Hand-over after the visit to the rental firm

They hire out automation cells to metal shops for handling, cutting and welding jobs of a few weeks to a few months. They need a floor-mounted six-axis industrial robot arm. We would build 300 a year. The control cabinet is a separate job.

What they need:
- Payload 20 kg at the tool flange. Reach 2060 mm from the vertical turning axis to the wrist centre.
- Stations stand all round the arm, so there can be no dead sector behind it.
- With 20 kg on, the three main joints must reach 150 degrees a second and the wrist joints 300.
- It must return to a taught point within ±0.1 mm, approached from the same side.
- Tool flange to ISO 9409-1-50-4-M6. One 10 mm air line for the tool.
- Their floor plates have four M16 anchors on a 340 mm square.
- Supply is 380 V three-phase, 4.5 kW for the arm.
- Grinding dust and hosing down: IP65.

Hirers are not gentle. Arms get driven into their end stops, and loose cables get torn off. Each arm is moved by fork truck between hires, on adjustable tines up to 120 by 45 mm. The base, with its plugs and whatever the truck lifts it by, must stay within 850 by 850 mm. The whole arm may weigh 250 kg at most, which is the limit of their smallest truck at full lift.

Between hires an arm may stand switched off for three months. It must still know its position when it is switched on. If power fails, no joint may drop. Their own fitter wants to change motors and worn parts on site with ordinary tools.

Price: they compare us with used arms. The works cost of the arm, without its cabinet, should be about EUR 11,000. Processes and suppliers are open.

# The design

**What 20 kg at 2060 mm asks of the joints**

I start with the arm stretched out level. The wrist centre lies 175 mm ahead of the turning axis, plus 900 mm of upper arm, plus √(242² + 955²) = 985 mm from elbow to wrist: 2060 mm. The flange is 130 mm further on.

At the elbow, J3, the payload's lever is √(242² + 1085²) = 1112 mm, so it takes 20 × 9.81 × 1.11 = 218 N m. With the weight of elbow, forearm and wrist I estimate 408 N m. A cycloidal reducer of 105:1 is rated at 412, and its 1.2 kW motor gives 5.7 × 105 × 0.8 = 479. That leaves 4 N m for harness and grease, which are not in the estimate. At the shoulder, J2, the payload takes 20 × 9.81 × 2.01 = 394 N m and the whole about 1150, against a reducer of 1225 and a motor that gives 12.7 × 121 × 0.8 = 1229. A gas-spring balancer would unload J2, but by this estimate the drive has 75 N m left without one, and a balancer is one more thing for a hirer to damage.

The thin margin at J3 decides the materials. A kilogram added half a metre out costs 5 N m, so an iron forearm is out. Turntable, upper arm, elbow, forearm and wrist body are sand-cast in A356 and heat-treated to T6. The base moves nothing and takes the blows of the J1 stop, so it is ductile iron. At 300 a year and this cost, sand patterns pay and die-casting tools do not.

**Turning all the way round, with cables through the middle**

A motor on the J1 axis would block the only place where cables can twist gently. I stand the 1.8 kW motor beside the axis instead. Its 24-tooth pinion drives an 81-tooth gear on a hollow reducer of 36.75:1, together 124:1. A tube of 52 mm bore passes the 35 mm harness. Stretched out, I estimate about 215 kg m² about J1. Starting at 7 rad/s² takes 1500 N m, against the reducer's 2450 for starting and stopping.

A fixed end stop would cost a sector. The turntable's rib and a stop block are each 24 mm wide and a pad is 20 thick, so the rib would halt 44 mm short of the rear at a radius of 156 mm: 16 degrees lost each way. So the rib pushes a sliding dog 32 mm to either side before it meets a pad, and J1 stops at about 183 degrees both ways. Peak torque puts 2450 / 0.156 = 15.7 kN on the dog. Its long foot takes the couple in a milled channel of the base, and the rod through it only carries the pads and keeps the dog in.

**One arm at the side**

Two arm plates straddling the shoulder would need a second bearing, on the side where the J2 motor belongs. I use a single arm on the near side and put the 2 kW motor on the axis at the far side. The elbow brings the forearm back to the robot's middle plane. The price is twist: about 73 kg hangs 183 mm beside the arm's middle, 73 × 9.81 × 0.183 = 131 N m. An open channel is soft in twist, so the arm is a cored box with 8 mm walls at the waist and up to 14 mm near the hubs, where windows open it.

**A wrist that J3 can carry**

Motors for J5 and J6 at the wrist itself would be simplest. They weigh 1.7 kg each, and moving them there from 240 and 340 mm behind it adds 1.7 × 9.81 × 0.58 = 9.7 N m. J3 would then be overloaded. Nested shafts from behind the elbow would relieve J3, but they fill the bore that the cables need and add long tubes and gears. So both motors lie across the forearm and drive toothed belts, 9 mm wide. J5 has a strain wave unit of 80:1. J6 goes through a cross shaft on the J5 axis and a pair of mitre gears to a unit of 50:1; the controller cancels its coupling with J5.

J4 takes the same 400 W motor, through 52:30 gears and a hollow 50:1 unit. One motor type for three joints saves cost and spares. The motors give 1.27 × 86.7 × 0.8 = 88 N m at J4, 81 at J5 and 51 at J6; the reducers are rated at 76, 82 and 33.

The spur gears are hobbed and case-hardened, but their teeth are not ground, to save cost. They need backlash for the distortion of hardening: 0.24 mm at J1. At full reach that is 0.24 / 81 / 36.75 × 2060 = 0.17 mm when the approach reverses. I accept it because the target counts one approach side.

**Keeping the cables inside**

Twelve leads and the air hose run unbroken from the base. Between a clip under the deck and a grommet in the turntable 0.63 m hangs free, so half a turn twists it by 180 / 0.63 = 286 degrees a metre; the leads are made for 360. The leads of J1 and J2 end on the turntable. A 29 mm conduit carries the rest through the upper arm to the elbow; its loops at both ends stand out and can still be caught, as can the short leads to the motors of J1, J2 and J4. Bolted hoops must shield both; their clearance to the moving arm has to be worked out. Four leads go on through J4, where 190 degrees over 0.55 m makes 345 a metre. Two heavy-duty connectors at the rear are coded, pins in one and sockets in the other, so they can't be swapped.

**Moving, storing and repairing**

Fork pockets under the base would raise the arm off the floor plate. I bolt them to its sides, as angles laser-cut and bent from 10 mm plate. Each pocket is a pair of angles, since a U this deep would meet the brake's ram. The windows are 148 by 76 mm.

A tine lying loose in them would let the arm rock. If the truck brakes at 3 m/s² with the centre of mass 0.65 m above the tines, 217 × 3 × 0.65 = 423 N m tips the arm, and its weight holds it with 217 × 9.81 × 0.205 / 2 = 218 at best. So a steel block above each window carries an M12 set screw, which clamps the tine onto the window's lower edge. Tightened to 10 N m, each screw presses with about 4 kN. Braking puts 423 / 0.18 / 2 = 1.2 kN on each of two screws, besides 0.5 kN of weight. Friction of 0.1 under the four holds 1.6 kN, against the 217 × 3 = 651 N that would slide the arm off.

All six motors have a brake that closes without power and an absolute encoder. Two lithium cells on a board behind a lid in the base keep the turn counts, and either can be changed while the other holds. If a count is lost, notches and pin holes at the joints find zero again. Slots in the motor plates tension the belts.

**Building it**

The J1 reducer goes into the turntable, and both go onto the base, which stands on an open frame so that the carrier is bolted from below. Next come the J1 and J2 drives, the upper arm, and the elbow, built up on a bench. The forearm is bolted to J4 through an 84 mm hole in its fork, which a rubber plug then closes. The wrist and the belt drives follow. The harness is threaded from the base, plugs first, so everything that closes round it is split. Covers, fork brackets and their clamp blocks go on last. At each joint a pilot centres the link, and a dowel in a slot clocks it without fighting the pilot.

**Check against the brief**

- Reach: met, 2060 mm. Payload: 20 kg is to be tested at full stretch. J3 is at 99% of its rating before harness and grease, so a load whose centre lies even 20 mm beyond the flange must be lighter. J2 is at 94%. Both moments must be worked out again with harness and grease weighed in; if J3 then passes 412 N m, it needs a larger reducer or a lighter forearm. The firm must also say how far out its loads' centres lie.
- No dead sector: met, ±180 degrees.
- Speed: to be tested for J2 and J3 at full stretch, where lifting at 150 degrees a second takes 1150 × 2.62 / 0.8 = 3.8 kW from the 2 kW motor of J2 for a moment. Met for the others: J1 is rated at 204 degrees a second, and the controller slows it to 170 with the load high and far out, to spare its main bearing. J2 and J3 are rated at 206 and 285; the slowest wrist joint reaches 360.
- Repeatability ±0.1 mm: to be tested.
- Flange and anchors: met, with four M6 on a 50 mm circle and 18 mm holes on a 340 mm square.
- Air line: open. The 10 mm line ends at the elbow; from there the hose runs outside. The harness has no leads for the tool, so its wiring runs outside all the way. Both can be torn off, and clamps to hold them along the arm aren't in the model yet.
- Supply: 380 V met. The 4.5 kW is to be tested, as the motors add up to 6.2 kW if all work at their rating. The controller must hold the arm's mean draw over a cycle to 4.5 kW, which falls to the cabinet's job. J2 and J3 lifting together at 150 degrees a second take at least (1150 + 408) × 2.62 / 0.8 = 5.1 kW for a moment; if the firm's supply can't bear that, which we have yet to ask, such lifts miss the speed asked for.
- IP65: to be tested. Some joints have no room for an O-ring and rely on sealant.
- Truck: the largest tine fits the windows, with 28 mm of width and 31 mm of height to spare. The lift is to be tested with the arm folded, since the windows of a pocket are only 205 mm apart. Four screws clamp the tines, to keep it from rocking or sliding off when the truck brakes; that is to be tested too.
- Base: met, 744 mm over the pockets and about 600 mm from front foot to rear plugs, against 850.
- Mass: met, 208 kg and about 9 kg of harness and grease, against 250.
- Three months switched off, and holding on power failure: to be tested. First the cells, which the model lacks, must be sized for the encoders' draw, and the brakes for their loads: 1150 / 121 = 9.5 N m at the J2 motor.
- Site repairs: to be tested with their fitter. The brakes come off with their motors, and the arm or the tool would fall. The tool must come off first, and slings from above must hold upper arm and forearm in whatever pose a dead motor has left them; a film label on each motor must say so, and has still to be added to the model.
- Rough hirers: missed. The stops aren't made for a crash at full speed, and cables can still be caught at the conduit's loops and at the motors of J1, J2 and J4, as can the tool's hose and wiring.
- Cost: not costed. Castings, machining and bought parts must be priced against the EUR 11,000 before release. Sand castings, unground gears, bought drives and the shared wrist motor serve it.

Three weak spots remain. J4 to J6 have no end stops, only the controller's limits. J4 needs a stop before 0.55 × 360 = 198 degrees, where its leads reach the twist they are made for; what J5 strikes past 135 must be worked out. The buffers take a run into the stop at 30 degrees a second, not a crash at full speed; after one, the buffer is changed and casting and reducer are inspected. Hirers will cause one, so the stops must be worked out and tested to hold at full speed with 20 kg. J1 then brings (204 / 30)² = 46 times the energy, so the buffers must grow as well as the lugs, and the joints must keep their ranges. And with the upper arm far forward, only the controller keeps a folded wrist off the base; the cabinet's job must include that limit, and prove it on the arm.

**Not ready for rough hirers**

The model that follows lacks the hoops over the cables, the clamps for the tool's hose and wiring, a stop for J4, and stops for a crash at full speed. It must not be released without them.

design.py (build123d, millimetres) builds the pieces and their assembly, and ends with product, the parts list, where each made piece names the folder of its shop programs. Its other words: bodies: what moves as one, the first standing still; joins: how the copies of a body hold; joints: a tree, each at 0 in the pose drawn; stops: copies that meet at the end of a range; couples: gears, screws, belts and cables; cables: drawn only; order: each copy with the way it comes from, and how far; show: about six seconds of the product at work; stands: false if it is held, hung or bolted down; mounted: what a wall, door or bench holds; yearly: how many are made in a year; spec: the ratings, loads, sizes and flows of such a product; drives: what moves each axis; tools: tool points with their payload. Part 1 of 5:

FILE: design.py
"""Six-axis industrial robot, 20 kg at 2060 mm. Millimetres and degrees; the robot faces -x."""
import functools
import math
from collections import namedtuple

from build123d import *


# ---------------------------------------------------------------- axes
J2_FORWARD, J2_HEIGHT = 175, 525
ARM_LENGTH = 900
ELBOW_OFFSET, FOREARM_LENGTH = 242, 955
FLANGE_DISTANCE = 130
ARM_LEAN, FOREARM_RISE = 17, 8
J2_RANGE, J3_RANGE = (-160, 90), (-85, 155)  # J2 forward and back from upright, J3 down and up from square to the upper arm
OVERRUN = 3  # the buffers of J1, J2 and J3 lie this many degrees beyond the ranges
ARM = Pos(-J2_FORWARD, 0, J2_HEIGHT) * Rot(0, ARM_LEAN, 0)  # on J2, z along the upper arm
ELBOW = ARM * Pos(0, 0, ARM_LENGTH) * Rot(0, FOREARM_RISE - ARM_LEAN, 0)  # on J3, x back along the forearm
WRIST = ELBOW * Pos(-FOREARM_LENGTH, 0, ELBOW_OFFSET)  # on the wrist centre

# Working planes, named by the side that they look to. Near is -y, the side of the upper arm.
TOP = Plane.XY
UNDER = Plane((0, 0, 0), (1, 0, 0), (0, 0, -1))
NEAR = Plane((0, 0, 0), (1, 0, 0), (0, -1, 0))
FAR = Plane((0, 0, 0), (-1, 0, 0), (0, 1, 0))
REAR = Plane((0, 0, 0), (0, 1, 0), (1, 0, 0))
FRONT = Plane((0, 0, 0), (0, -1, 0), (-1, 0, 0))
UPRIGHT = Plane((0, 0, 0), (0, 0, 1), (0, 1, 0))  # for rows that rise along z, and part on y = 0
LENGTHWISE = Plane((0, 0, 0), (0, 0, 1), (-1, 0, 0))  # for rows that rise along z, and part on x = 0
UP = (Align.CENTER, Align.CENTER, Align.MIN)
DRAFT, WEDGE, STOCK, END_STOCK = 1.5, 1.2, 3, 4.5  # of sand castings; WEDGE is the draft of long faces; a drafted face has END_STOCK at the parting


# ---------------------------------------------------------------- sculpted bodies
def section(x, y0, y1, z0, z1, r, draft, tilt):
    """The two halves of a rounded outline across X. Its flanks lean in from the parting z = 0, and both halves lean along X by tilt."""
    lean, halves = math.radians(draft), []
    pull = 4 / 3 * math.tan(math.pi / 8 - lean / 4) * r
    for way, high in ((1, z1), (-1, -z0)):
        inset = (high - r) * math.tan(lean) + r / math.cos(lean)
        foot = (r * math.cos(lean), r * math.sin(lean))
        corner = [foot, (foot[0] - pull * math.sin(lean), foot[1] + pull * math.cos(lean)), (pull, r), (0, r)]
        right, left = [[Vector(x + tilt * (high - r + v), y + side * (u - inset), way * (high - r + v)) for u, v in corner] for y, side in ((y1, 1), (y0, -1))]
        halves.append([Edge.make_line((x, y1, 0), right[0]), Edge.make_bezier(*right), Edge.make_line(right[3], left[3]), Edge.make_bezier(*left[::-1]), Edge.make_line(left[0], (x, y0, 0))])
    return halves


def even(rows, count):
    """Rows at even steps, on curves that pass through the given ones and never overshoot them."""
    steps = [math.hypot(b[0] - a[0], max(abs(v - u) for u, v in zip(a[1:5], b[1:5]))) for a, b in zip(rows, rows[1:])]
    rates = [[(v - u) / h for u, v in zip(a, b)] for a, b, h in zip(rows, rows[1:], steps)]
    slopes = [rates[0], *([2 * p * q / (p + q) if p * q > 0 else 0 for p, q in zip(a, b)] for a, b in zip(rates, rates[1:])), rates[-1]]
    out = []
    for i in range(count):
        s, k = i * sum(steps) / (count - 1), 0
        while k < len(steps) - 1 and s > steps[k]:
            s, k = s - steps[k], k + 1
        t, h = s / steps[k], steps[k]
        out.append([(1 + 2 * t) * (1 - t) ** 2 * a + t * (1 - t) ** 2 * h * p + t * t * (3 - 2 * t) * b + t * t * (t - 1) * h * q for a, b, p, q in zip(rows[k], rows[k + 1], slopes[k], slopes[k + 1])])
    return out


def barrel(row, radius, across, tip=None):
    """Rows that close a body with a barrel beyond this row, from the row outward. across: 1 if it narrows in y, 3 if in z; tip: the other two sizes there."""
    out, other = [], 4 - across
    for angle in (14, 28, 42, 56, 70, 82):
        c, s, new = math.cos(math.radians(angle)), math.sin(math.radians(angle)), list(row)
        middle = (row[across] + row[across + 1]) / 2
        new[0], new[across], new[across + 1] = row[0] + radius * s, middle - abs(radius) * c, middle + abs(radius) * c
        if tip:
            new[other:other + 2] = [a + (b - a) * s for a, b in zip(row[other:other + 2], tip)]
        new[5] = min(row[5], 0.6 * abs(radius) * c)
        out.append(new)
    return out


def body(rows, at=Plane.XY, count=24, end_draft=0):
    """A smooth solid along X through rows (x, y0, y1, z0, z1, corner radius)."""
    rows = even(rows, count)
    first, last = rows[0][0], rows[-1][0]
    sections = [section(*row, DRAFT + 0.5, math.tan(math.radians(end_draft)) * (first + last - 2 * row[0]) / (last - first)) for row in rows]
    skin = Shell.make_loft([Wire(upper + lower) for upper, lower in sections])
    ends = [Face(Wire([*half, Edge.make_line(half[-1] @ 1, half[0] @ 0)])) for half in sections[0] + sections[-1]]
    return at * Solid(Shell([*skin.faces(), *ends]))


def polar(radius, angle, centre=(0, 0)):
    return centre[0] + radius * math.cos(math.radians(angle)), centre[1] + radius * math.sin(math.radians(angle))


def circle_of(diameter, count, start=0, centre=(0, 0)):
    return [polar(diameter / 2, start + 360 * k / count, centre) for k in range(count)]


def outline(points):
    """A face through corners (x, y) or (x, y, radius)."""
    with BuildSketch(mode=Mode.PRIVATE) as face:
        with BuildLine():
            Polyline(*[p[:2] for p in points], close=True)
        make_face()
        for x, y, *radius in points:
            if radius:
                fillet(face.vertices().sort_by_distance((x, y, 0))[0], radius[0])
    shape = face.face()
    return shape if shape.normal_at().Z > 0 else -shape


def slab(plane, points, z0, z1, taper=0):
    """An outline on a plane, extruded from z0 to z1."""
    return extrude(plane.offset(z0) * outline(points), amount=abs(z1 - z0), dir=plane.z_dir * math.copysign(1, z1 - z0), taper=taper, mode=Mode.PRIVATE)


def spun(plane, profile, centre=(0, 0)):
    """A profile of corners (radius, z) or (radius, z, fillet), revolved about a plane's normal."""
    return plane.location * Pos(*centre) * Solid.revolve(Plane.XZ * outline(profile), 360, Axis.Z)


def boss(plane, centre, diameter, z0, z1, edge=0):
    """A round boss from its root z0 to its face z1, drafted."""
    r, tip = diameter / 2, (edge,) if edge else ()
    return spun(plane, [(0, z0), (r + abs(z1 - z0) * math.tan(math.radians(DRAFT)), z0), (r, z1, *tip), (0, z1)], centre)


def wedge(plane, low, high, half=250):
    """Gives draft to the faces of a casting that lie along the pull: low and high on the plane's y at the parting, with the pull along its x."""
    fall = half * math.tan(math.radians(WEDGE))
    return slab(plane, [(-half, low + fall), (0, low), (half, low + fall), (half, high - fall), (0, high), (-half, high - fall)], -1200, 1200)


def rectangle(x0, x1, y0, y1, r=0):
    return [(x, y, r) if r else (x, y) for x, y in ((x0, y0), (x1, y0), (x1, y1), (x0, y1))]


def slot(length, width):
    with BuildSketch(mode=Mode.PRIVATE) as face:
        SlotOverall(length, width)
    return face.sketch


def stadium(x0, x1, half):
    return Pos((x0 + x1) / 2, 0) * slot(x1 - x0, 2 * half).face()


def sector(r0, r1, a0, a1, centre=(0, 0)):
    """A part of a ring between two angles."""
    inner, outer = [[polar(r, a, centre) for a in (a0, (a0 + a1) / 2, a1)] for r in (r0, r1)]
    return Face(Wire([Edge.make_line(inner[0], outer[0]), Edge.make_three_point_arc(*outer), Edge.make_line(outer[2], inner[2]), Edge.make_three_point_arc(*inner[::-1])]))


# ---------------------------------------------------------------- machined features
# Heights count along the normal of the working plane; "top" is where the stock begins.
Bore = namedtuple("Bore", "name d floor top rough at fit mouth", defaults=(0, (0, 0), False, None))  # rough: the opening before; mouth: a lead-in there
Flat = namedtuple("Flat", "name x0 x1 y0 y1 floor top r rim", defaults=(0, 0))  # r: corner radius of a pocket, 0 for an open face; rim: its width, if the middle is cored out
Drill = namedtuple("Drill", "name points d top floor")
Spot = namedtuple("Spot", "name points d top floor")  # a flat-bottomed counterbore
Ream = namedtuple("Ream", "name points d top floor")
Tap = namedtuple("Tap", "name points d top floor through pitch", defaults=(None, None))  # through: the drill goes on to this height
Groove = namedtuple("Groove", "name d width top floor at", defaults=((0, 0),))  # for an O-ring; d is its middle
Backface = namedtuple("Backface", "name d floor top hole at", defaults=((0, 0),))  # a seat on the far side of a wall, cut through its hole
Keyseat = namedtuple("Keyseat", "name x0 x1 width top floor fit", defaults=(None,))  # a round-ended slot along x; fit: the ISO band that its flanks are finished to
Notch = namedtuple("Notch", "name points width top floor fit", defaults=(None,))  # a round-ended slot between two points
PITCH = {3: 0.5, 4: 0.7, 5: 0.8, 6: 1, 8: 1.25, 10: 1.5, 12: 1.75}
TAP_DRILL = {3: 2.5, 4: 3.3, 5: 4.2, 6: 5, 8: 6.8, 10: 8.5, 12: 10.2}
CLEAR = {3: 3.4, 4: 4.5, 5: 5.5, 6: 6.6, 8: 9, 10: 11, 12: 13.5, 16: 18}
HEAD_ROOM = {3: 6.5, 4: 8, 5: 10, 6: 11, 8: 15, 10: 18, 12: 20}
POINT, LEAD_IN = 140, 0.5  # drill point angle; chamfer of seats
ZERO_KEY, ZERO_PIN = 4, 6  # an axis stands at zero when a key drops into both its notches, or a pin into both its holes


def tap_drill(hole):
    """Diameter and floor of the hole that is drilled for a thread."""
    pitch = hole.pitch or PITCH[hole.d]
    return round(hole.d - pitch, 1) if hole.pitch else TAP_DRILL[hole.d], hole.floor - 2 * pitch if hole.through is None else hole.through


def ream_drill(hole):
    return round(hole.d - 0.2, 1), hole.floor - 1


def point_of(d):
    return d / 2 / math.tan(math.radians(POINT / 2))


def cutters(cut):
    """The solids that one feature takes away, in its plane's coordinates."""
    def drilled(d, top, floor):
        return [(0, top), (d / 2, top), (d / 2, floor), (0, floor - point_of(d))]

    def widened(d, top, floor, core, core_floor):
        return [(0, top), (d / 2, top), (d / 2, floor), *drilled(core, floor, core_floor)[1:]]

    if isinstance(cut, Flat):
        return [slab(TOP, rectangle(cut.x0, cut.x1, cut.y0, cut.y1, cut.r), cut.floor, cut.top + 1)]
    if isinstance(cut, Keyseat):
        return [extrude(Pos((cut.x0 + cut.x1) / 2, 0, cut.floor) * slot(cut.x1 - cut.x0, cut.width), amount=cut.top + 1 - cut.floor, mode=Mode.PRIVATE)]
    if isinstance(cut, Notch):
        start, end = (Vector(*point, cut.floor) for point in cut.points)
        return [extrude(Plane((start + end) / 2, end - start, (0, 0, 1)) * slot((end - start).length + cut.width, cut.width), amount=cut.top + 1 - cut.floor, mode=Mode.PRIVATE)]
    if isinstance(cut, Backface):
        return [spun(TOP, rectangle(0, cut.d / 2, cut.floor, cut.top), cut.at)]
    if isinstance(cut, Groove):
        return [spun(TOP, rectangle((cut.d - cut.width) / 2, (cut.d + cut.width) / 2, cut.floor, cut.top + 0.5), cut.at)]
    if isinstance(cut, Bore):
        r = cut.d / 2
        wall = [(r, cut.top + 0.5)] if cut.mouth is None else [(r, cut.mouth - LEAD_IN), (r + LEAD_IN + 0.1, cut.mouth + 0.1), (r, cut.mouth + 0.1), (r, cut.top + 0.5)]
        return [spun(TOP, [(0, cut.floor), (r, cut.floor), *wall, (0, cut.top + 0.5)], cut.at)]
    top = cut.top + 0.5
    if isinstance(cut, Tap):
        profile = widened(cut.d, top, cut.floor, *tap_drill(cut)) if cut.floor != cut.through else drilled(cut.d, top, cut.floor)
    elif isinstance(cut, Ream):
        profile = widened(cut.d, top, cut.floor, *ream_drill(cut))
    else:
        profile = rectangle(0, cut.d / 2, cut.floor, top) if isinstance(cut, Spot) else drilled(cut.d, top, cut.floor)
    one = spun(TOP, profile)
    return [Pos(*point) * one for point in cut.points]


def machine(setups):
    """Cuts the features of each (working plane, features) out of the part that is being built."""
    if setups:
        add([plane.location * solid for plane, cuts in setups for cut in cuts for solid in cutters(cut)], mode=Mode.SUBTRACT)


def cast_and_machined(skin, cores, setups):
    with BuildPart() as casting:
        add(skin)
        add(cores, mode=Mode.SUBTRACT)
        machine(setups)
    return casting.part


def turned(profile, setups=()):
    with BuildPart() as piece:
        with BuildSketch(Plane.XZ):
            add(outline(profile))
        revolve(axis=Axis.Z)
        machine(setups)
    return piece.part


def flipped(points):
    """The same points, as the opposite working plane sees them: near to far, front to rear."""
    return [(-x, y) for x, y in points]


FIT = 0.04  # a located spigot or shaft is this much under its bore
PRESS, LIGHT_PRESS, SLIDE = 0.016, 0.01, 0.02  # one ring of a bearing is this tight (the second for 12 across), and the other slides with this play
CORD, CORD_GROOVE, CORD_DEPTH = 2, 2.7, 1.5  # O-rings and their face grooves

# Servo motors: the flange seats on z = 0, the shaft points to +z, the sockets stand on the +y side
Motor = namedtuple("Motor", "name frame length pilot pilot_high pcd screw shaft shaft_long key end_screw plug leave grams")
J1_MOTOR = Motor("AC servo motor 130 frame, 1.8 kW, 380 V, 11.5 N m at 11 A, up to 4500 rpm, 24 V brake, absolute encoder", 130, 205, 110, 5, 145, 8, 22, 55, 6, 6, 23, -1, 10300)
J2_MOTOR = Motor("AC servo motor 155 frame, 2 kW, 380 V, 12.7 N m at 11 A, up to 4500 rpm, 24 V brake, absolute encoder", 155, 215, 130, 3.5, 165, 10, 24, 50, 8, 8, 23, -1, 13000)  # flange IEC FF165
J3_MOTOR = Motor("AC servo motor 110 frame, 1.2 kW, 380 V, 5.7 N m at 6.5 A, up to 5000 rpm, 24 V brake, absolute encoder", 110, 200, 95, 5, 130, 8, 19, 55, 6, 6, 15, 0, 6700)
WRIST_MOTOR = Motor("AC servo motor 60 frame, 400 W, 380 V, 1.27 N m at 1.6 A, up to 6000 rpm, 24 V brake, absolute encoder", 60, 118, 50, 3, 70, 5, 14, 30, 5, 4, 15, 1, 1700)
KEY_SEAT = {2: (1.2, 1), 3: (1.8, 1.4), 5: (3, 2.3), 6: (3.5, 2.8), 8: (4, 3.3)}  # DIN 6885: depth in the shaft, in the hub
PLUG_THREAD, PLUG_LENGTH, ENCODER_PLUG = 7, 30, 12  # no power plug is as small as the encoders' plug


def spigot(bore):
    """The radius of what a bore locates."""
    return (bore - FIT) / 2


def flange_of(motor):
    return 12 if motor.frame > 100 else 7


def motor_screws(motor, turn=0, centre=(0, 0)):
    return circle_of(motor.pcd, 4, 45 + turn, centre)


def socket_sizes(motor):
    return motor.plug, ENCODER_PLUG


def sockets(motor):
    """The mouths of the power socket and the encoder socket; z points the way that the cable leaves."""
    highs = [motor.frame / 2 + size / 2 + 3 for size in socket_sizes(motor)]
    if not motor.leave:
        return [Pos(x, high, -0.55 * motor.length) for x, high in zip((-12, 12), highs)]
    return [Pos(motor.leave * (motor.plug / 2 + PLUG_THREAD + 1), high, -part * motor.length) * Rot(0, 90 * motor.leave, 0) for part, high in zip((0.42, 0.72), highs)]


def make_motor(motor):
    half, flange, cap = motor.frame / 2, flange_of(motor), 0.12 * motor.length
    cut = 0.08 * motor.frame
    eight = [p for x, y in ((1, 1), (-1, 1), (-1, -1), (1, -1)) for p in [(x * half, y * (half - cut)), (x * (half - cut), y * half)][::x * y]]
    with BuildPart() as case:
        add(slab(TOP, eight, 0, cap - motor.length))
        with BuildSketch(Plane.XY.offset(-flange)):  # the corners are fluted for the screws
            with PolarLocations(motor.pcd / 2 + 0.2 * motor.frame, 4, 45):
                RectangleRounded(0.4 * motor.frame + 2.1 * motor.screw, 2.4 * motor.screw, motor.screw)
        extrude(amount=-motor.length, mode=Mode.SUBTRACT)
        with BuildSketch(Plane.XY.offset(-flange - 8)):  # cooling grooves
            with PolarLocations(half, 4):
                with Locations((0, -0.21 * motor.frame), (0, 0.21 * motor.frame)):
                    Rectangle(0.1 * motor.frame, 0.1 * motor.frame)
        extrude(amount=-0.72 * motor.length, mode=Mode.SUBTRACT)
        with BuildSketch(Plane.XY.offset(-0.6 * motor.length)):  # seam between stator and brake
            Circle(motor.frame)
            add(outline([(0.98 * x, 0.98 * y) for x, y in eight]), mode=Mode.SUBTRACT)
        extrude(amount=-1.5, mode=Mode.SUBTRACT)
        add(spun(TOP, [(0, cap - motor.length), (0.82 * half, cap - motor.length), (0.8 * half, -motor.length, 4), (0, -motor.length)]))  # encoder cap
        Cylinder(spigot(motor.pilot), motor.pilot_high, align=UP)
        for mouth, size in zip(sockets(motor), socket_sizes(motor)):
            with Locations(mouth * Pos(0, 0, -PLUG_THREAD)):
                Cylinder(size / 2, PLUG_THREAD, align=UP)
                Box(size + 1, size + 7, size + 2, align=(Align.CENTER, Align.CENTER, Align.MAX))
        with Locations(*motor_screws(motor)):
            Cylinder(CLEAR[motor.screw] / 2, 2 * flange + 0.2, mode=Mode.SUBTRACT)
        add(spun(TOP, [(0, 9), (motor.shaft / 2 + 2.8, 9), (motor.shaft / 2 + 2.8, -14.7), (0.5 * half + 0.3, -14.7), (0.5 * half + 0.3, -0.6 * motor.length - 0.3), (0, -0.6 * motor.length - 0.3)]), mode=Mode.SUBTRACT)
    return case.part


def fitted_key(shaft, key, z0, z1):
    """A key as it stands out of a shaft, toward +x."""
    return extrude(Plane((0, 0, (z0 + z1) / 2), (0, 0, 1), (1, 0, 0)) * slot(z1 - z0, key - FIT), amount=shaft / 2 + KEY_SEAT[key][1] - 0.3, mode=Mode.PRIVATE)


def make_motor_rotor(motor):
    r, shoulder = (motor.shaft - FIT / 2) / 2, motor.pilot_high + 1
    with BuildPart() as rotor:
        add(spun(TOP, [(0, motor.shaft_long), (r - 0.5, motor.shaft_long), (r, motor.shaft_long - 0.5), (r, shoulder), (motor.shaft / 2 + 2.5, shoulder), (motor.shaft / 2 + 2.5, -15),
                       (motor.frame / 4, -15), (motor.frame / 4, -0.6 * motor.length), (0, -0.6 * motor.length)]))
        add(fitted_key(motor.shaft, motor.key, shoulder + 4, motor.shaft_long - 2))
        with Locations((0, 0, motor.shaft_long)):
            Hole(motor.end_screw / 2, 3 * motor.end_screw)
    return rotor.part


def make_motor_plug(size):
    """Its coupling nut screws onto the socket, whose mouth lies on z = 0."""
    r = size / 2
    with BuildPart() as plug:
        add(spun(TOP, [(0, 0), (r, 0), (r, -5), (r + 2, -5), (r + 2, 8), (r + 0.5, 9), (r + 0.5, PLUG_LENGTH - 8), (r - 2.5, PLUG_LENGTH), (0, PLUG_LENGTH)]))
    return plug.part


def keyway(shaft, key, z0, z1):
    return slab(TOP, rectangle(0, shaft / 2 + KEY_SEAT[key][1], -key / 2, key / 2), z0, z1)


# One dowel clocks each link on its reducer; half of it stands in each. The pilot alone centres the link: the dowel lies in a slot that points to the axis
HUB_DOWEL, J4_DOWEL, WRIST_DOWEL, COVER_DOWEL = (8, 20), (5, 12), (4, 8), (5, 16)
DOWEL_TRAVEL = 0.5  # each way along its slot


def dowel_slot(dowel, at, face, axis=(0, 0), floor=None):
    """at: the dowel's place, from the axis or the other dowel that the slot points to."""
    radius, angle = math.hypot(*at), math.degrees(math.atan2(at[1], at[0]))
    floor = face - dowel[1] / 2 - 0.5 if floor is None else floor
    return Notch("dowel slot", [polar(radius + way * DOWEL_TRAVEL, angle, axis) for way in (-1, 1)], dowel[0] + SLIDE, face, floor, "F7")


Cycloid = namedtuple("Cycloid", "name ratio od body back flange front face carrier pcd count screw carrier_screws dowel_at grams")
J2_UNIT = Cycloid("cycloidal reducer size 125, 121 to 1, 1225 N m, with main bearings", 121, 221, 180, 22, 38, 48, 58, 160, 203, 16, 8,
                  [polar(64, 90 + a + b) for a in (0, 120, 240) for b in range(-36, 37, 18)], (0, -64), 13900)
J3_UNIT = Cycloid("cycloidal reducer size 42, 105 to 1, 412 N m, with main bearings", 105, 159, 128, 18, 30, 40, 51, 110, 146, 16, 6,
                  [polar(42, 90 + a + b) for a in (0, 120, 240) for b in (-28, 0, 28)], (0, -42), 6300)
CARRIER_SCREW, CARRIER_THREAD, INPUT_STEM = 10, 20, 28


def case_screws(unit, centre=(0, 0)):
    return circle_of(unit.pcd, unit.count, 180 / unit.count, centre)


def make_cycloid_case(unit):
    r, body_r = unit.carrier / 2 + 0.3, spigot(unit.body)
    with BuildPart() as case:
        add(spun(TOP, [(r, -unit.back), (body_r - 1, -unit.back), (body_r, 1 - unit.back), (body_r, 0), (unit.od / 2, 0), (unit.od / 2, unit.flange - 1), (unit.od / 2 - 1, unit.flange),
                       (body_r, unit.flange), (body_r, unit.front), (r, unit.front), (r, 20), (r + 5, 20), (r + 5, 5), (r, 5)]))
        with Locations(*[(x, y, unit.flange) for x, y in case_screws(unit)]):
            CounterBoreHole(CLEAR[unit.screw] / 2, 0.75 * unit.screw + 1, unit.screw + 1, unit.flange)
    return case.part


def make_cycloid_carrier(unit):
    r, bore = spigot(unit.carrier), INPUT_STEM / 2 + 0.3
    with BuildPart() as carrier:
        add(spun(TOP, [(bore, 1 - unit.back), (r, 1 - unit.back), (r, 5.3), (r + 5, 5.3), (r + 5, 19.7), (r, 19.7), (r, unit.face - 0.5), (r - 0.5, unit.face), (bore, unit.face)]))
        with Locations(*[(x, y, unit.face) for x, y in unit.carrier_screws]):
            Hole(CARRIER_SCREW / 2, CARRIER_THREAD)
        with Locations((*unit.dowel_at, unit.face)):
            Hole(HUB_DOWEL[0] / 2, HUB_DOWEL[1] / 2)
    return carrier.part


def make_input_gear(unit, motor, gap):
    """The reducer's own input gear, bored for the motor whose flange lies gap below the seat."""
    start, end = motor.pilot_high + 1 - gap, motor.shaft_long + 1 - gap
    with BuildPart() as gear:
        add(spun(TOP, [(motor.shaft / 2, start), (19, start), (19, -unit.back - 2), (INPUT_STEM / 2, -unit.back - 2), (INPUT_STEM / 2, unit.face - 6), (7, unit.face - 6), (7, end + 7),
                       (CLEAR[motor.end_screw] / 2, end + 7), (CLEAR[motor.end_screw] / 2, end), (motor.shaft / 2, end)]))
        add(keyway(motor.shaft, motor.key, start, end), mode=Mode.SUBTRACT)
    return gear.part


# Hollow cycloidal reducer of J1: the carrier stands on z = 0, the case turns
J1_UNIT = "hollow cycloidal reducer size 100, 36.75 to 1, 980 N m, with main bearings for 2450 N m of tilt and centre gear shaft"
J1_RATIO, J1_OD, J1_BODY, J1_CARRIER, J1_HEIGHT, J1_FLANGE = 36.75, 250, 199, 160, 73, (24, 46)
J1_CASE_SCREWS, J1_CARRIER_SCREWS = circle_of(233, 14), [polar(66, a + b) for a in (0, 120, 240) for b in (-22, 0, 22)]
J1_DOWEL_AT, DRAIN_AT, DRAIN_BORE = polar(66, 60), (-66, 0), 8.5  # the old grease leaves through the carrier
CENTRE_SHAFT, CENTRE_BORE, CENTRE_FLANGE, CENTRE_TOP, CENTRE_SCREWS = 80, 64, 87, 118, circle_of(106, 6)


def make_j1_case():
    r, body_r = J1_CARRIER / 2 + 0.3, spigot(J1_BODY)
    with BuildPart() as case:
        add(spun(TOP, [(r, 8), (body_r, 8), (body_r, J1_FLANGE[0]), (J1_OD / 2, J1_FLANGE[0]), (J1_OD / 2, J1_FLANGE[1]), (body_r, J1_FLANGE[1]), (body_r, J1_HEIGHT - 1), (body_r - 1, J1_HEIGHT),
                       (r, J1_HEIGHT), (r, 50), (r + 6, 50), (r + 6, 25), (r, 25)]))
        with Locations(*J1_CASE_SCREWS):
            Hole(CLEAR[10] / 2)
    return case.part


def make_j1_carrier():
    r, bore = spigot(J1_CARRIER), CENTRE_SHAFT / 2 + 0.3
    with BuildPart() as carrier:
        add(spun(TOP, [(CENTRE_BORE / 2, 0), (r - 0.5, 0), (r, 0.5), (r, 25.3), (r + 6, 25.3), (r + 6, 49.7), (r, 49.7), (r, J1_HEIGHT), (bore, J1_HEIGHT), (bore, 19.7), (CENTRE_BORE / 2, 19.7)]))
        with Locations(*J1_CARRIER_SCREWS):
            Cylinder(6, 22, align=UP, mode=Mode.SUBTRACT)
        with Locations(J1_DOWEL_AT):
            Cylinder(HUB_DOWEL[0] / 2, HUB_DOWEL[1] / 2, align=UP, mode=Mode.SUBTRACT)
        with Locations(DRAIN_AT):
            Hole(DRAIN_BORE / 2)
    return carrier.part


def make_j1_centre_shaft():
    r = CENTRE_SHAFT / 2
    with BuildPart() as shaft:
        add(spun(TOP, [(CENTRE_BORE / 2, 20), (r, 20), (r, CENTRE_FLANGE - 11), (61, CENTRE_FLANGE - 11), (61, CENTRE_FLANGE), (r + 3 - FIT / 2, CENTRE_FLANGE), (r + 3 - FIT / 2, CENTRE_TOP - 10),
                       (r + PRESS / 2, CENTRE_TOP - 10), (r + PRESS / 2, CENTRE_TOP), (CENTRE_BORE / 2, CENTRE_TOP)]))
        with Locations(*[(x, y, CENTRE_FLANGE) for x, y in CENTRE_SCREWS]):
            Hole(3, 11)
    return shaft.part


Wave = namedtuple("Wave", "name ratio od flange body low high output face pcd count screw output_screws output_screw dowel dowel_at bore grams")
J4_UNIT = Wave("strain wave reducer, hollow size 32 with output pilot, 50 to 1, 76 N m, on crossed rollers for 580 N m of tilt", 50, 147, (0, 11), 115, -32.5, 21, 97, 25, 132, 12, 5,
               circle_of(72, 12), 5, J4_DOWEL, polar(36, 105), 44, 4360)
J5_UNIT = Wave("strain wave reducer, closed size 25 with input shaft, 80 to 1, 82 N m, on crossed rollers", 80, 107, (-10, 0), 86, -17, 32, 64, 36, 96, 10, 5, circle_of(42, 8, 22.5), 8, WRIST_DOWEL, (13.5, 0), 16, 1700)
J6_UNIT = Wave("strain wave reducer, size 20 with wave generator, 50 to 1, 33 N m, on crossed rollers", 50, 90, (0, 32), 66, -3, 33, 60, 38, 78, 12, 4, circle_of(42, 8, 22.5), 4, WRIST_DOWEL, (0, -25), 20, 1000)
J4_BORE, J4_INPUT, J4_INPUT_END, J4_INPUT_SCREWS = 36, 54, -39.5, circle_of(45, 6)
PULLEY_SHAFT, PULLEY_KEY, MITRE_BORE, MITRE_KEY = 10, 3, 8, 2
J5_SHAFT_END, J5_SHAFT_SHOULDER, J6_HUB = -30, -18, (-6, 12)


def make_wave_housing(unit):
    r, body_r, (low, high) = unit.output / 2 + 0.3, spigot(unit.body), unit.flange
    with BuildPart() as housing:
        add(spun(TOP, [(unit.bore / 2 + 0.3, unit.low), (body_r - 0.5, unit.low), (body_r, unit.low + 0.5), (body_r, low), ((unit.od - FIT) / 2, low), ((unit.od - FIT) / 2, high), (body_r, high),
                       (body_r, unit.high - 0.5), (body_r - 0.5, unit.high), (r, unit.high), (r, 16), (r + 1.5, 16), (r + 1.5, 2), (unit.bore / 2 + 0.3, 2)]))
        with Locations(*[(x, y, high) for x, y in case_screws(unit)]):
            Hole(CLEAR[unit.screw] / 2, high - low)
    return housing.part


def make_wave_output(unit):
    r, bore = (unit.output - FIT) / 2, unit.bore / 2 + 0.3
    with BuildPart() as output:
        add(spun(TOP, [(bore, 2.3), (r + 1.5, 2.3), (r + 1.5, 15.7), (r, 15.7), (r, unit.face - 0.5), (r - 0.5, unit.face), (bore, unit.face)]))
        with Locations(*[(x, y, unit.face) for x, y in unit.output_screws]):
            Hole(unit.output_screw / 2, 2 * unit.output_screw)
        with Locations((*unit.dowel_at, unit.face)):
            Hole(unit.dowel[0] / 2, unit.dowel[1] / 2)
    return output.part


def make_j4_input():
    with BuildPart() as shaft:
        add(spun(TOP, [(J4_BORE / 2, J4_INPUT_END), ((J4_INPUT - FIT) / 2, J4_INPUT_END), ((J4_INPUT - FIT) / 2, J4_UNIT.low - 0.4), (J4_UNIT.bore / 2, J4_UNIT.low - 0.4),
                       (J4_UNIT.bore / 2, J4_UNIT.face - 1), (J4_BORE / 2, J4_UNIT.face - 1)]))
        with Locations(*[(x, y, J4_INPUT_END) for x, y in J4_INPUT_SCREWS]):
            Cylinder(2, 6, align=UP, mode=Mode.SUBTRACT)
    return shaft.part


def make_j5_input():
    r = (PULLEY_SHAFT - FIT / 2) / 2
    with BuildPart() as shaft:
        add(spun(TOP, [(0, J5_SHAFT_END), (r, J5_SHAFT_END), (r, J5_SHAFT_SHOULDER), (J5_UNIT.bore / 2, J5_SHAFT_SHOULDER), (J5_UNIT.bore / 2, 28), (0, 28)]))
        add(fitted_key(PULLEY_SHAFT, PULLEY_KEY, J5_SHAFT_END + 1, J5_SHAFT_SHOULDER - 1))
        with Locations((0, 0, J5_SHAFT_END)):
            Cylinder(2, 12, align=UP, mode=Mode.SUBTRACT)
    return shaft.part


def make_j6_wave_generator():
    with BuildPart() as hub:
        add(spun(TOP, rectangle(MITRE_BORE / 2, J6_UNIT.bore / 2, *J6_HUB)))
        add(keyway(MITRE_BORE, MITRE_KEY, *J6_HUB), mode=Mode.SUBTRACT)
    return hub.part


# ---------------------------------------------------------------- teeth
Gear = namedtuple("Gear", "module teeth")
PRESSURE_ANGLE = 20
BACKLASH = 0.06  # each tooth is this part of its module thinner. The teeth are not ground, and a mesh keeps 0.11 or more after the quench has swelled and bent its wheels


def flank(module, teeth, radius):
    """Half the angle that an involute tooth takes up at this radius."""
    def involute(angle):
        return math.tan(angle) - angle

    pitch, alpha = module * teeth / 2, math.radians(PRESSURE_ANGLE)
    return math.degrees(module * (math.pi / 2 - BACKLASH) / 2 / pitch + involute(alpha) - involute(math.acos(min(pitch * math.cos(alpha) / radius, 1))))


def tip_radius(gear):
    return gear.module * (gear.teeth / 2 + 1)


def tooth_gaps(gear, z0, z1):
    """What the hob takes out of a blank; one tooth points along +x."""
    pitch, step = gear.module * gear.teeth / 2, 360 / gear.teeth
    root, tip = pitch - 1.25 * gear.module, tip_radius(gear) + 0.2
    foot = max(root + 0.3, pitch * math.cos(math.radians(PRESSURE_ANGLE)))
    left, right = [[polar(r, step / 2 + side * (step / 2 - flank(*gear, r))) for r in (root, foot, (foot + tip) / 2, tip)] for side in (1, -1)]
    gap = Face(Wire([Edge.make_line(right[0], right[1]), Edge.make_three_point_arc(*right[1:]), Edge.make_line(right[3], left[3]), Edge.make_three_point_arc(*left[:0:-1]),
                     Edge.make_line(left[1], left[0]), Edge.make_line(left[0], right[0])]))
    one = Solid.extrude(Pos(0, 0, z0) * gap, (0, 0, z1 - z0))
    return [Rot(0, 0, k * step) * one for k in range(gear.teeth)]


MITRE, MITRE_FACE, MITRE_FRONT, MITRE_BACK = Gear(1.25, 20), 6, 10, 25  # front and back from the cone's apex


def make_mitre_gear():
    """The apex of its cones is the origin."""
    cone, spur = MITRE.module * MITRE.teeth / math.sqrt(2), MITRE.teeth * math.sqrt(2)
    heights = [h * MITRE.module for h in (-1.2, -0.5, 0.2, 1)]
    half = [(math.tan(math.pi / 4 + math.atan(h / cone)), flank(MITRE.module, spur, cone + h) * math.sqrt(2)) for h in heights]
    star = [polar(slope, k * 360 / MITRE.teeth + side * angle) for k in range(MITRE.teeth) for side in (-1, 1) for slope, angle in half[::-side]]

    def on_cone(along, out):
        return (along + out) / math.sqrt(2), (along - out) / math.sqrt(2)

    with BuildPart() as gear:
        add(Solid.make_loft([Wire.make_polygon([(x * z, y * z, z) for x, y in star]) for z in (5, 16)], ruled=True))
        add(spun(TOP, [(0, MITRE_FRONT), (on_cone(cone - MITRE_FACE, -2.4)[0], MITRE_FRONT), on_cone(cone - MITRE_FACE, 2), on_cone(cone, 2), on_cone(cone, -3), (0, on_cone(cone, -3)[1])]), mode=Mode.INTERSECT)
        add(spun(TOP, rectangle(0, 9, 13.5, MITRE_BACK)))
        Hole(MITRE_BORE / 2)
        add(keyway(MITRE_BORE, MITRE_KEY, 0, MITRE_BACK), mode=Mode.SUBTRACT)
    return gear.part


BELT_PITCH, BELT_WIDTH, BELT_BACK, BELT_LAND, PULLEY_TEETH = 5, 9, 1.2, 0.6, 24  # HTD 5M
BELT_TOOTH = [(-1.55, 0), (-1.3, 1.2), (-0.55, 1.9), (0.55, 1.9), (1.3, 1.2), (1.55, 0)]  # along the belt, below the land
PULLEY_RADIUS = PULLEY_TEETH * BELT_PITCH / (2 * math.pi)


def make_belt(span):
    """In place round two equal pulleys, one at the origin and one span along x."""
    def spot(s, out):
        lap, s = divmod(s, span + math.pi * PULLEY_RADIUS)
        x, y = (s, PULLEY_RADIUS + out) if s < span else polar(PULLEY_RADIUS + out, 90 - math.degrees((s - span) / PULLEY_RADIUS), (span, 0))
        return (span - x, -y, 0) if lap else (x, y, 0)

    teeth = round(2 * span / BELT_PITCH) + PULLEY_TEETH
    back = (Pos(span / 2, 0) * slot(span + 2 * (PULLEY_RADIUS + BELT_BACK), 2 * (PULLEY_RADIUS + BELT_BACK))).face().outer_wire()
    with BuildPart() as belt:
        extrude(Face(back, [Wire.make_polygon([spot((k + 0.5) * BELT_PITCH + u, -BELT_LAND - depth) for k in range(teeth) for u, depth in BELT_TOOTH])]), amount=BELT_WIDTH, dir=(0, 0, 1))
    return belt.part


# ---------------------------------------------------------------- standard parts
HEADS = {3: (5.5, 2.5), 4: (7, 3), 5: (8.5, 4), 6: (10, 5), 8: (13, 6), 10: (16, 8), 12: (18, 10)}  # ISO 4762: head, key
HEAD_HIGH = {"ISO4762": 1, "DIN7984": 0.625, "ISO7380": 0.55}  # cap, low and button heads, as parts of d
BEARING_6901, BEARING_6805, BEARING_61810, BEARING_61816 = (12, 24, 6), (25, 37, 7), (50, 65, 7), (80, 100, 10)
J1_SEAL, WRIST_SEAL, SLEEVE_SEAL, PINION_SEAL, CROSS_SEAL = (60, 80, 8), (50, 65, 8), (34, 46, 8), (25, 35, 7), (14, 24, 7)
SEAL_TRACK = (PULLEY_SHAFT, CROSS_SEAL[0], 16)  # inner ring of a needle bearing, IR 10 x 14 x 16
FLOAT = 1  # room behind the outer ring of a bearing that floats
HARD_WASHERS = {8: (8.4, 15, 1.6), 10: (10.5, 18, 1.6)}  # ISO 7092, 300 HV
GEAR_SHIM, BEARING_SHIM = (8, 14, 0.5), (17, 24, 0.5)  # DIN 988; each is chosen from 0.3 to 0.7 in steps of 0.05
CIRCLIP, CIRCLIP_GROOVE = (24, 1.2), (25.2, 1.3)  # DIN 472
Buffer = namedtuple("Buffer", "long wide thick")
J2_BUFFER, J3_BUFFER, BUFFER_FLOOR = Buffer(50, 30, 20), Buffer(44, 24, 16), 4
GRIP = 0.3  # rubber is drawn this far into the cable that it holds
FITTING_THREAD, FITTING_BORE, FITTING_HIGH, CONDUIT = 32, 25, 28, 29  # the conduit's bore is 24


@functools.cache
def make_screw(standard, d, length):
    (head, key), high, button = HEADS[d], HEAD_HIGH[standard] * d, standard == "ISO7380"
    crown = [(0.95 * d, 0), (0.95 * d, 0.1 * d), (0.8 * d, 0.32 * d), (0.42 * d, high)] if button else [(head / 2, 0), (head / 2, high - 0.1 * d), (head / 2 - 0.1 * d, high)]
    with BuildPart() as screw:
        add(spun(TOP, [(0, -length), (d / 2 - 0.45, -length), (d / 2, 0.45 - length), (d / 2, 0), *crown, (0, high)]))
        with BuildSketch(Plane.XY.offset(high)):
            RegularPolygon((key if standard == "ISO4762" else 0.62 * d) / 2, 6, major_radius=False)
        extrude(amount=-0.55 * high, mode=Mode.SUBTRACT)
    return screw.part


def make_washer(bore, outside, high):
    with BuildPart() as ring:
        Cylinder(outside / 2, high, align=UP)
        Hole(bore / 2)
    return ring.part


def make_inner_ring(bearing):
    bore, outside, width = bearing
    r, out = bore / 2, bore / 2 + 0.16 * (outside - bore)
    return turned([(r + 0.4, 0), (out, 0), (out, width), (r + 0.4, width), (r, width - 0.4), (r, 0.4)])


def make_outer_ring(bearing):
    bore, outside, width = bearing
    r, out = bore / 2 + 0.16 * (outside - bore) + 0.3, outside / 2
    return turned([(r, 0), (out - 0.4, 0), (out, 0.4), (out, width - 0.4), (out - 0.4, width), (r, width)])


def make_seal_track():
    r, out, long = SEAL_TRACK[0] / 2, SEAL_TRACK[1] / 2, SEAL_TRACK[2]
    return turned([(r, 0), (out - 0.1, 0), (out, 0.4), (out, long - 0.4), (out - 0.1, long), (r, long)])


def make_o_ring(middle):
    with BuildPart() as ring:
        Torus(middle / 2, CORD / 2)
    return ring.part


def make_lip_seal(seal):
    """The air side lies on z = 0."""
    r, outside, w = seal[0] / 2, seal[1] / 2 + 0.05, seal[2]
    with BuildPart() as ring:
        add(spun(TOP, [(r + 1.8, 0), (outside, 0), (outside, w - 0.6), (outside - 0.4, w), (outside - 2, w), (outside - 2, 2), (r + 3, 2), (r + 3, w - 0.5), (r + 1.8, w - 0.5), (r - 0.2, 0.72 * w), (r + 1.6, 2.2)]))
    return ring.part


def make_circlip():
    with BuildPart() as clip:
        extrude(sector(CIRCLIP_GROOVE[0] / 2 - 2.6, CIRCLIP_GROOVE[0] / 2, 15, 345), amount=CIRCLIP[1], dir=(0, 0, 1))
    return clip.part


def make_dowel(d, length):
    return turned([(0, 0), (d / 2 - 0.5, 0), (d / 2, 0.5), (d / 2, length - 0.5), (d / 2 - 0.5, length), (0, length)])


def make_set_screw(d, length):
    with BuildPart() as screw:
        add(spun(TOP, [(0, -length), (0.4 * d, -length), (d / 2, 0.1 * d - length), (d / 2, 0), (0, 0)]))
        with BuildSketch():
            RegularPolygon(d / 4, 6, major_radius=False)
        extrude(amount=-0.4 * length, mode=Mode.SUBTRACT)
    return screw.part


def make_key(width, length):
    with BuildPart() as key:
        extrude(slot(length, width), amount=width)
    return key.part


def make_screw_plug(d, length, collar, high, key):
    with BuildPart() as plug:
        add(spun(TOP, [(0, -length), (d / 2, -length), (d / 2, 0), (collar / 2, 0), (collar / 2, high, 0.8), (0, high)]))
        with BuildSketch(Plane.XY.offset(high)):
            RegularPolygon(key / 2, 6, major_radius=False)
        extrude(amount=-5, mode=Mode.SUBTRACT)
    return plug.part


def make_buffer(size):
    """Its steel back seats on z = 0."""
    with BuildPart() as buffer:
        Box(*size, align=UP)
        fillet(buffer.edges().filter_by(Axis.Z), 2)
        with Locations((0, 0, size.thick)):
            CounterBoreHole(CLEAR[6] / 2, 6, size.thick - BUFFER_FLOOR)
    return buffer.part


def make_conduit_fitting():
    with BuildPart() as fitting:
        with BuildSketch():
            RegularPolygon(32, 6, major_radius=False)
        extrude(amount=13)
        add(spun(TOP, [(0, 0), (35.5, 0), (35.5, 10), (31, 13), (0, 13)]), mode=Mode.INTERSECT)
        add(spun(TOP, [(0, -12), (FITTING_THREAD / 2, -12), (FITTING_THREAD / 2, 1), (29, 1), (28, FITTING_HIGH, 5), (0, FITTING_HIGH)]))
        Hole(FITTING_BORE / 2)
        with Locations((0, 0, FITTING_HIGH)):
            Hole(21, 16)
    return fitting.part


def make_conduit_seal():
    """The fitting's rubber collar, which grips the conduit."""
    with BuildPart() as collar:
        add(spun(TOP, [(CONDUIT / 2 - GRIP, FITTING_HIGH - 16), (21, FITTING_HIGH - 16), (21, FITTING_HIGH + 3, 2), (CONDUIT / 2 + 1.5, FITTING_HIGH + 3), (CONDUIT / 2 - GRIP, FITTING_HIGH - 6)]))
    return collar.part


# The harness: each lead's diameter and its place in the bundle. The trunk, which goes on through the conduit, is 22 across, and the whole is 35
Lead = namedtuple("Lead", "d at")
TRUNK = {"air": Lead(10, (6, 0)), "J3 power": Lead(8, (-1.6, 6.8)), "J4 power": Lead(6, (-2.2, -0.4)), "J5 power": Lead(6, (-6.1, -5.1)), "J6 power": Lead(6, (-0.6, -7.9)),
         "J3 encoder": Lead(4.5, (4.7, 7.3)), "J4 encoder": Lead(4.5, (-7.6, 4.3)), "J5 encoder": Lead(4.5, (-8.4, -0.2)), "J6 encoder": Lead(4.5, (4.7, -7.3))}
TRUNK_OFFSET = 6
HARNESS = {**{name: Lead(d, (u + TRUNK_OFFSET, v)) for name, (d, (u, v)) in TRUNK.items()},
           "J1 power": Lead(11, (-10.5, -5.6)), "J1 encoder": Lead(4.5, (-5, -13.5)), "J2 power": Lead(11, (-10.5, 5.6)), "J2 encoder": Lead(4.5, (-5, 13.5))}
GROMMET_DEEP, GROMMET_HIGH, GROMMET_SPREAD = 14, 10, 1.3  # its holes lie further apart than the leads in the bundle


def make_harness_grommet(bore):
    """Its lip seats on z = 0."""
    r = bore / 2
    with BuildPart() as grommet:
        add(spun(TOP, [(0, -GROMMET_DEEP), (r - 1, -GROMMET_DEEP), (r + 0.6, 2 - GROMMET_DEEP), (r + 0.6, 0), (r + 4, 0), (r + 4, GROMMET_HIGH, 3), (0, GROMMET_HIGH)]))
        for d, (u, v) in HARNESS.values():
            with Locations((GROMMET_SPREAD * u, GROMMET_SPREAD * v)):
                Hole(d / 2 - GRIP)
    return grommet.part


def make_blanking_plug(bore):
    """A rubber cup with a lip; the lip seats on z = 0."""
    r = bore / 2 + 0.6
    return turned([(0, 2), (r + 4, 2, 1), (r + 4, 0), (r, 0), (r, -9), (r + 1.2, -9.5), (r - 1.5, -13), (r - 5, -13), (r - 5, -1), (0, -1)])


CLIP_WIDE, CLIP_BAND, CLIP_TAB = 12, 2.5, 2


def clip_eye(bore):
    """The middle of a clip's eye, from its screw; the cables run along y."""
    return bore / 2 + CLIP_BAND + 7, 0, bore / 2 + CLIP_BAND


def make_cable_clip(bore):
    with BuildPart() as clip:
        extrude(outline(rectangle(-6, clip_eye(bore)[0] + 2, -CLIP_WIDE / 2, CLIP_WIDE / 2, 2)), amount=CLIP_TAB)
        Hole(CLEAR[5] / 2)
        with Locations(Pos(clip_eye(bore)) * Rot(90, 0, 0)):
            Cylinder(bore / 2 + CLIP_BAND - 0.5, CLIP_WIDE)
            Hole(bore / 2)
    return clip.part


LUG_THICK, LUG_BARREL, LUG_HIGH = 1, 8.5, 12


def make_earth_lug():
    with BuildPart() as lug:
        extrude(stadium(-5.5, LUG_BARREL + 3, 5.5), amount=LUG_THICK)
        with Locations((LUG_BARREL, 0, LUG_THICK)):
            Cylinder(2.8, LUG_HIGH - LUG_THICK, align=UP)
        with Locations((LUG_BARREL, 0, LUG_HIGH)):
            Hole(2, 8)
        Hole(3.2)
    return lug.part


def make_stud_fitting(thread, long, across, high, leads):
    """A cable gland or a bulkhead union for air: hexagon, body and threaded stud, with a hole for each lead."""
    with BuildPart() as fitting:
        with BuildSketch():
            RegularPolygon(across / 2, 6, major_radius=False)
        extrude(amount=5.5)
        add(spun(TOP, [(0, -long), (thread / 2, -long), (thread / 2, 1), (across / 2 - 0.3, 1), (across / 2 - 0.3, high, 2), (0, high)]))
        for d, at in leads:
            with Locations(at):
                Hole(d / 2)
    return fitting.part

def make_standoff(high):
    with BuildPart() as standoff:
        with BuildSketch():
            RegularPolygon(2.75, 6, major_radius=False)
        extrude(amount=high)
        with Locations((0, 0, -4)):
            Cylinder(1.5, 4, align=UP)
        with Locations((0, 0, high)):
            Hole(1.5, 7)
    return standoff.part


CONNECTOR_CUTOUT, CONNECTOR_SCREWS = (35, 112), [(x, y) for x in (-16, 16) for y in (-65, 65)]  # size 24B
CONNECTOR_FLANGE, CONNECTOR_FOOT, CONNECTOR_HIGH, HOOD_END = (44, 140), 5, 28, 150
LEVER_PIVOT, HOOD_PIN = 17, 50  # each lever turns on two pins of the housing and hooks over two of the hood
POWER_INSERT, SIGNAL_INSERT = 10, -10  # pins stand out of one housing and sockets lie in the other, so neither takes the other's hood


def contacts(insert):
    return slab(TOP, rectangle(-16, 16, -54, 54, 2), CONNECTOR_HIGH, CONNECTOR_HIGH + insert)


def lever_pins(height):
    return [Pos(0, y, height) * Rot(0, 90, 0) * Cylinder(4, 51, mode=Mode.PRIVATE) for y in (-34, 34)]


def make_connector(insert):
    """Bulkhead housing with its contact insert; it seats on z = 0."""
    with BuildPart() as housing:
        with BuildSketch():
            RectangleRounded(*CONNECTOR_FLANGE, 5)
        extrude(amount=CONNECTOR_FOOT)
        add(slab(TOP, rectangle(-21.5, 21.5, -60, 60, 5), CONNECTOR_FOOT, CONNECTOR_HIGH))
        add(slab(TOP, rectangle(-16, 16, -54, 54, 2), -14, CONNECTOR_HIGH))
        add(lever_pins(LEVER_PIVOT))
        add(contacts(insert), mode=Mode.ADD if insert > 0 else Mode.SUBTRACT)
        with Locations(*CONNECTOR_SCREWS):
            Hole(CLEAR[4] / 2)
    return housing.part


def make_connector_gasket():
    with BuildSketch(mode=Mode.PRIVATE) as face:
        RectangleRounded(*CONNECTOR_FLANGE, 5)
        RectangleRounded(*CONNECTOR_CUTOUT, 3, mode=Mode.SUBTRACT)
    return cut_from_sheet(holed(face.face(), CONNECTOR_SCREWS, CLEAR[4]), GASKET)


def make_connector_hood(insert):
    with BuildPart() as hood:
        add(slab(REAR, [(-60, CONNECTOR_HIGH), (60, CONNECTOR_HIGH), (47, HOOD_END, 8), (-47, HOOD_END, 8)], -21.5, 21.5))
        for side in (-1, 1):
            add(slab(REAR, [(-38, 116, 4), (41, 124, 4), (40, HOOD_END - 7, 4), (-40, HOOD_END - 7, 4)], side * 19.5, side * 22), mode=Mode.SUBTRACT)
        add(lever_pins(HOOD_PIN))
        add(contacts(insert), mode=Mode.SUBTRACT if insert > 0 else Mode.ADD)
    return hood.part


def make_connector_levers():
    """The two locking levers, shut."""
    with BuildPart() as levers:
        for way in (-1, 1):
            add(slab(REAR, [(way * y, z, r) for y, z, r in ((8, 10, 3), (60, 10, 4), (84, 12, 4), (84, 26, 4), (62, 27, 2), (43, 42, 3), (41, HOOD_PIN + 7, 5), (27, HOOD_PIN + 7, 5), (26, 24, 3), (8, 22, 3))], -24.5, 24.5))
        add([slab(TOP, rectangle(-21.5, 21.5, -72, 72), 0, HOOD_PIN + 10), *lever_pins(LEVER_PIVOT), *lever_pins(HOOD_PIN)], mode=Mode.SUBTRACT)
        add(slab(TOP, rectangle(-24.5, 24.5, -10, 10), 12, 20) - slab(TOP, rectangle(-21.5, 21.5, -72, 72), 0, 50))
    return levers.part


# ================================================================ base
BASE_TOP, FOOT_HEIGHT, ANCHOR_SQUARE = 182, 30, 340
BASE_COLLAR, DECK_UNDER, J1_SEAT = 190, 170, 186
BASE_SIDE = 166  # the fork brackets lie on these flats
BASE_FLARE = [(184, FOOT_HEIGHT - 1), (163, 72, 150), (145, BASE_TOP, 3)]  # radius, height
FOOT_CORNER = [(192, 112, 30), (221, 160, 24), (168, 219, 24), (134, 202, 14), (134, BASE_SIDE + STOCK + 0.5, 8)]
BOX_END, BOX_HALF, BOX_TOP = 223, 100, 178
BOX_CEILING = 156  # the thick roof of the box carries the J1 stop
BOX_SCREWS = [(y, z) for y in (-90, 90) for z in (16, 92, 167)] + [(0, 16), (0, 167)]
ANCHORS = [(x * ANCHOR_SQUARE / 2, y * ANCHOR_SQUARE / 2) for x in (-1, 1) for y in (-1, 1)]
DOWELS = [(-187, 139), (187, -139)]
BRACKET_MIDDLE, BRACKET_HOLES = -12, [(x, z) for x in (-62, 62) for z in (24, 56)]
TUBE_OD, TUBE_BORE, TUBE_FLANGE, TUBE_SEAT, TUBE_SCREWS = 60, 52, 92, 168, circle_of(80, 4, 45)
PORT_HEIGHT, PORT_SEAT, PORT_THREAD, DRAIN_O_RING = 158, 146, 20, 14  # the front port drains the J1 grease; the side port is for a look at the harness
POST_INSIDE, POST_OUTSIDE, POST_TOP, J1_ZERO = 64, 90, 234, 143  # the posts of the J1 stop; the floor of J1's notches
POST_TIE = 200  # the top of the wall that ties the posts together behind the dog; wall and posts are sized for the blow
POST_ROWS = [(BOX_TOP - 1, 156, 204, BOX_HALF), (POST_TIE, 160, 197, 96), (POST_TOP, 166, 188, POST_OUTSIDE - 2)]  # height, front, rear, outside
ROD_AT, ROD, CHANNEL, CHANNEL_CORNER, CHANNEL_FLOOR = (177, 214), 16, (150, 204), 6.5, BOX_TOP - 14  # the rod and the channel of the stop dog
LID_AT, LID_SEAT, LID_HALF, LID_WINDOW, LID_SCREW = (-176, 110), BOX_HALF - 0.5, (38, 51), (27, 40), (32.5, 45)  # the battery lid, on the far plane
LID_SCREWS = [(a * LID_SCREW[0], b * LID_SCREW[1]) for a in (-1, 1) for b in (-1, 1)]
BASE_CLIP, BASE_CLIP_ANGLE, BONDING_POINT = 81, 300, (190, 63)  # radius and angle of the clip's screw; a thread for the site's earth strap
BASE_O_RING, TUBE_O_RING, CARRIER_SEAT, EARTH_SCREW = 100, 68, DECK_UNDER + 2, (104, 0)
# The cover under the base is screwed hard onto a flange, outside an O-ring
FLOOR_COVER, FLOOR_SHEET, FLOOR_SEAT, FLOOR_FLANGE, FLOOR_OPENING, FLOOR_O_RING = 322, 3, 6, 20, 284, 294
FLOOR_SCREWS = circle_of(310, 16, 11.25)


@functools.cache
def base_skin():
    with BuildPart() as base:
        add(spun(TOP, [(0, FOOT_HEIGHT - 1), *BASE_FLARE, (139, BASE_TOP, 2), (138.5, BASE_COLLAR + STOCK), (0, BASE_COLLAR + STOCK)]))
        add(slab(TOP, rectangle(-220, 220, -BASE_SIDE - 2.8, BASE_SIDE + 2.8), 0, 200, 0.8), mode=Mode.INTERSECT)
        half = FOOT_CORNER + [(-x, y, r) for x, y, r in FOOT_CORNER[::-1]]
        add(slab(TOP, half + [(-x, -y, r) for x, y, r in half], -STOCK, FOOT_HEIGHT + 1, DRAFT))
        add(slab(TOP, rectangle(60, BOX_END + 5, -BOX_HALF - 4, BOX_HALF + 4, 6), -STOCK, BOX_TOP, 1))  # connector box
        for x in (-64, 64):  # pads of the fork brackets
            add(slab(TOP, rectangle(BRACKET_MIDDLE + x - 24, BRACKET_MIDDLE + x + 24, -BASE_SIDE - STOCK - 1.5, BASE_SIDE + STOCK + 1.5, 6), -STOCK, 76, DRAFT))
        loft([TOP.offset(z) * outline(rectangle(CHANNEL[1] - front, rear, -half, half, 4)) for z, front, rear, half in ((BOX_TOP - 1, 12, BOX_END - 3, 97), (POST_TIE + 1, 10, 215, 86))])
        for way in (-1, 1):  # posts of the J1 stop
            loft([TOP.offset(z) * outline(rectangle(x0, x1, way * (POST_INSIDE - 4 + lean), way * outside, 4)) for lean, (z, x0, x1, outside) in enumerate(POST_ROWS)])
    return base.part


@functools.cache
def base_cores():
    with BuildPart() as core:
        add(spun(TOP, [(0, -30), (FLOOR_OPENING / 2, -30), (FLOOR_OPENING / 2, FLOOR_FLANGE, 1), (172, FLOOR_FLANGE, 6), (153, 72, 100), (137, DECK_UNDER, 12), (50, DECK_UNDER), (48, TUBE_SEAT - STOCK), (26, TUBE_SEAT - STOCK), (26, 220), (0, 220)]))
        add(slab(TOP, rectangle(-200, 200, -BASE_SIDE + 11, BASE_SIDE - 11), -30, 230), mode=Mode.INTERSECT)
        for x in (-64, 64):
            for way in (-1, 1):  # metal for the bracket screws
                add(slab(TOP, rectangle(BRACKET_MIDDLE + x - 18, BRACKET_MIDDLE + x + 18, way * 139, way * 180, 8), -31, 70), mode=Mode.SUBTRACT)
        add(slab(TOP, rectangle(-160, DRAIN_AT[0] + 10, -15, 15, 8), PORT_HEIGHT - 15, DECK_UNDER + 1), mode=Mode.SUBTRACT)  # rib of the grease drain
        add(slab(REAR, rectangle(-BOX_HALF + 14, BOX_HALF - 14, FLOOR_FLANGE, BOX_CEILING, 12), 100, BOX_END - 17))
        add(slab(REAR, rectangle(-80, 80, 26, BOX_CEILING, 12), 120, BOX_END + 30))
    return [core.part]


PORT = [Spot("port", [(0, PORT_HEIGHT)], 29, PORT_SEAT + 8, PORT_SEAT), Tap("port", [(0, PORT_HEIGHT)], PORT_THREAD, PORT_SEAT, PORT_SEAT - 15, PORT_SEAT - 19, 1.5)]


def about(at, half):
    return at[0] - half[0], at[0] + half[0], at[1] - half[1], at[1] + half[1]


BATTERY_WINDOW = [Flat("seat of the battery lid", *about(LID_AT, (LID_HALF[0] + 2, LID_HALF[1] + 2)), LID_SEAT, BOX_HALF + 4, 8.5), Flat("battery window", *about(LID_AT, LID_WINDOW), BOX_HALF - 15, LID_SEAT, 5.5),
                  Tap("lid screws", [(LID_AT[0] + x, LID_AT[1] + z) for x, z in LID_SCREWS], 4, LID_SEAT, LID_SEAT - 8.5)]


def bracket_flat(way):
    return [Flat("bracket flat", -126, 126, -16, 92, BASE_SIDE, BASE_SIDE + STOCK + 1.5, 10.5), Tap("bracket screws", [(way * (BRACKET_MIDDLE + x), z) for x, z in BRACKET_HOLES], 12, BASE_SIDE, BASE_SIDE - 19)]


BASE_CUTS = [
    (UNDER, [Flat("foot", -236, 236, -230, 230, 0, STOCK), Bore("seat of the floor cover", FLOOR_COVER + 2, -FLOOR_SEAT, 0, FLOOR_OPENING - 4),
             Flat("relief between the front feet", -210, -158, -100, 100, -FLOOR_SEAT, 0, 10.5), Groove("O-ring groove", FLOOR_O_RING, CORD_GROOVE, -FLOOR_SEAT, -FLOOR_SEAT - CORD_DEPTH),
             Tap("cover screws", FLOOR_SCREWS, 4, -FLOOR_SEAT, -FLOOR_SEAT - 8.5), Drill("anchor holes", ANCHORS, CLEAR[16], 0, -FOOT_HEIGHT - 3), Ream("dowel holes", DOWELS, 12, 0, -FOOT_HEIGHT - 3),
             Spot("carrier screw seats", J1_CARRIER_SCREWS, 21, -DECK_UNDER, -CARRIER_SEAT), Drill("carrier screws", J1_CARRIER_SCREWS, CLEAR[12], -CARRIER_SEAT, -BASE_COLLAR - STOCK - 1),
             Bore("seat of the cable tube", 100, -TUBE_SEAT, STOCK - TUBE_SEAT, 52), Groove("O-ring groove", TUBE_O_RING, CORD_GROOVE, -TUBE_SEAT, -TUBE_SEAT - CORD_DEPTH),
             Tap("cable tube screws", TUBE_SCREWS, 5, -TUBE_SEAT, -TUBE_SEAT - 12), Spot("bare seat of the earth lug", [EARTH_SCREW], 25, -DECK_UNDER, -CARRIER_SEAT),
             Tap("earth screw", [EARTH_SCREW], 6, -CARRIER_SEAT, -CARRIER_SEAT - 11), Tap("clip screw", [polar(BASE_CLIP, -BASE_CLIP_ANGLE)], 5, -DECK_UNDER, -DECK_UNDER - 8)]),
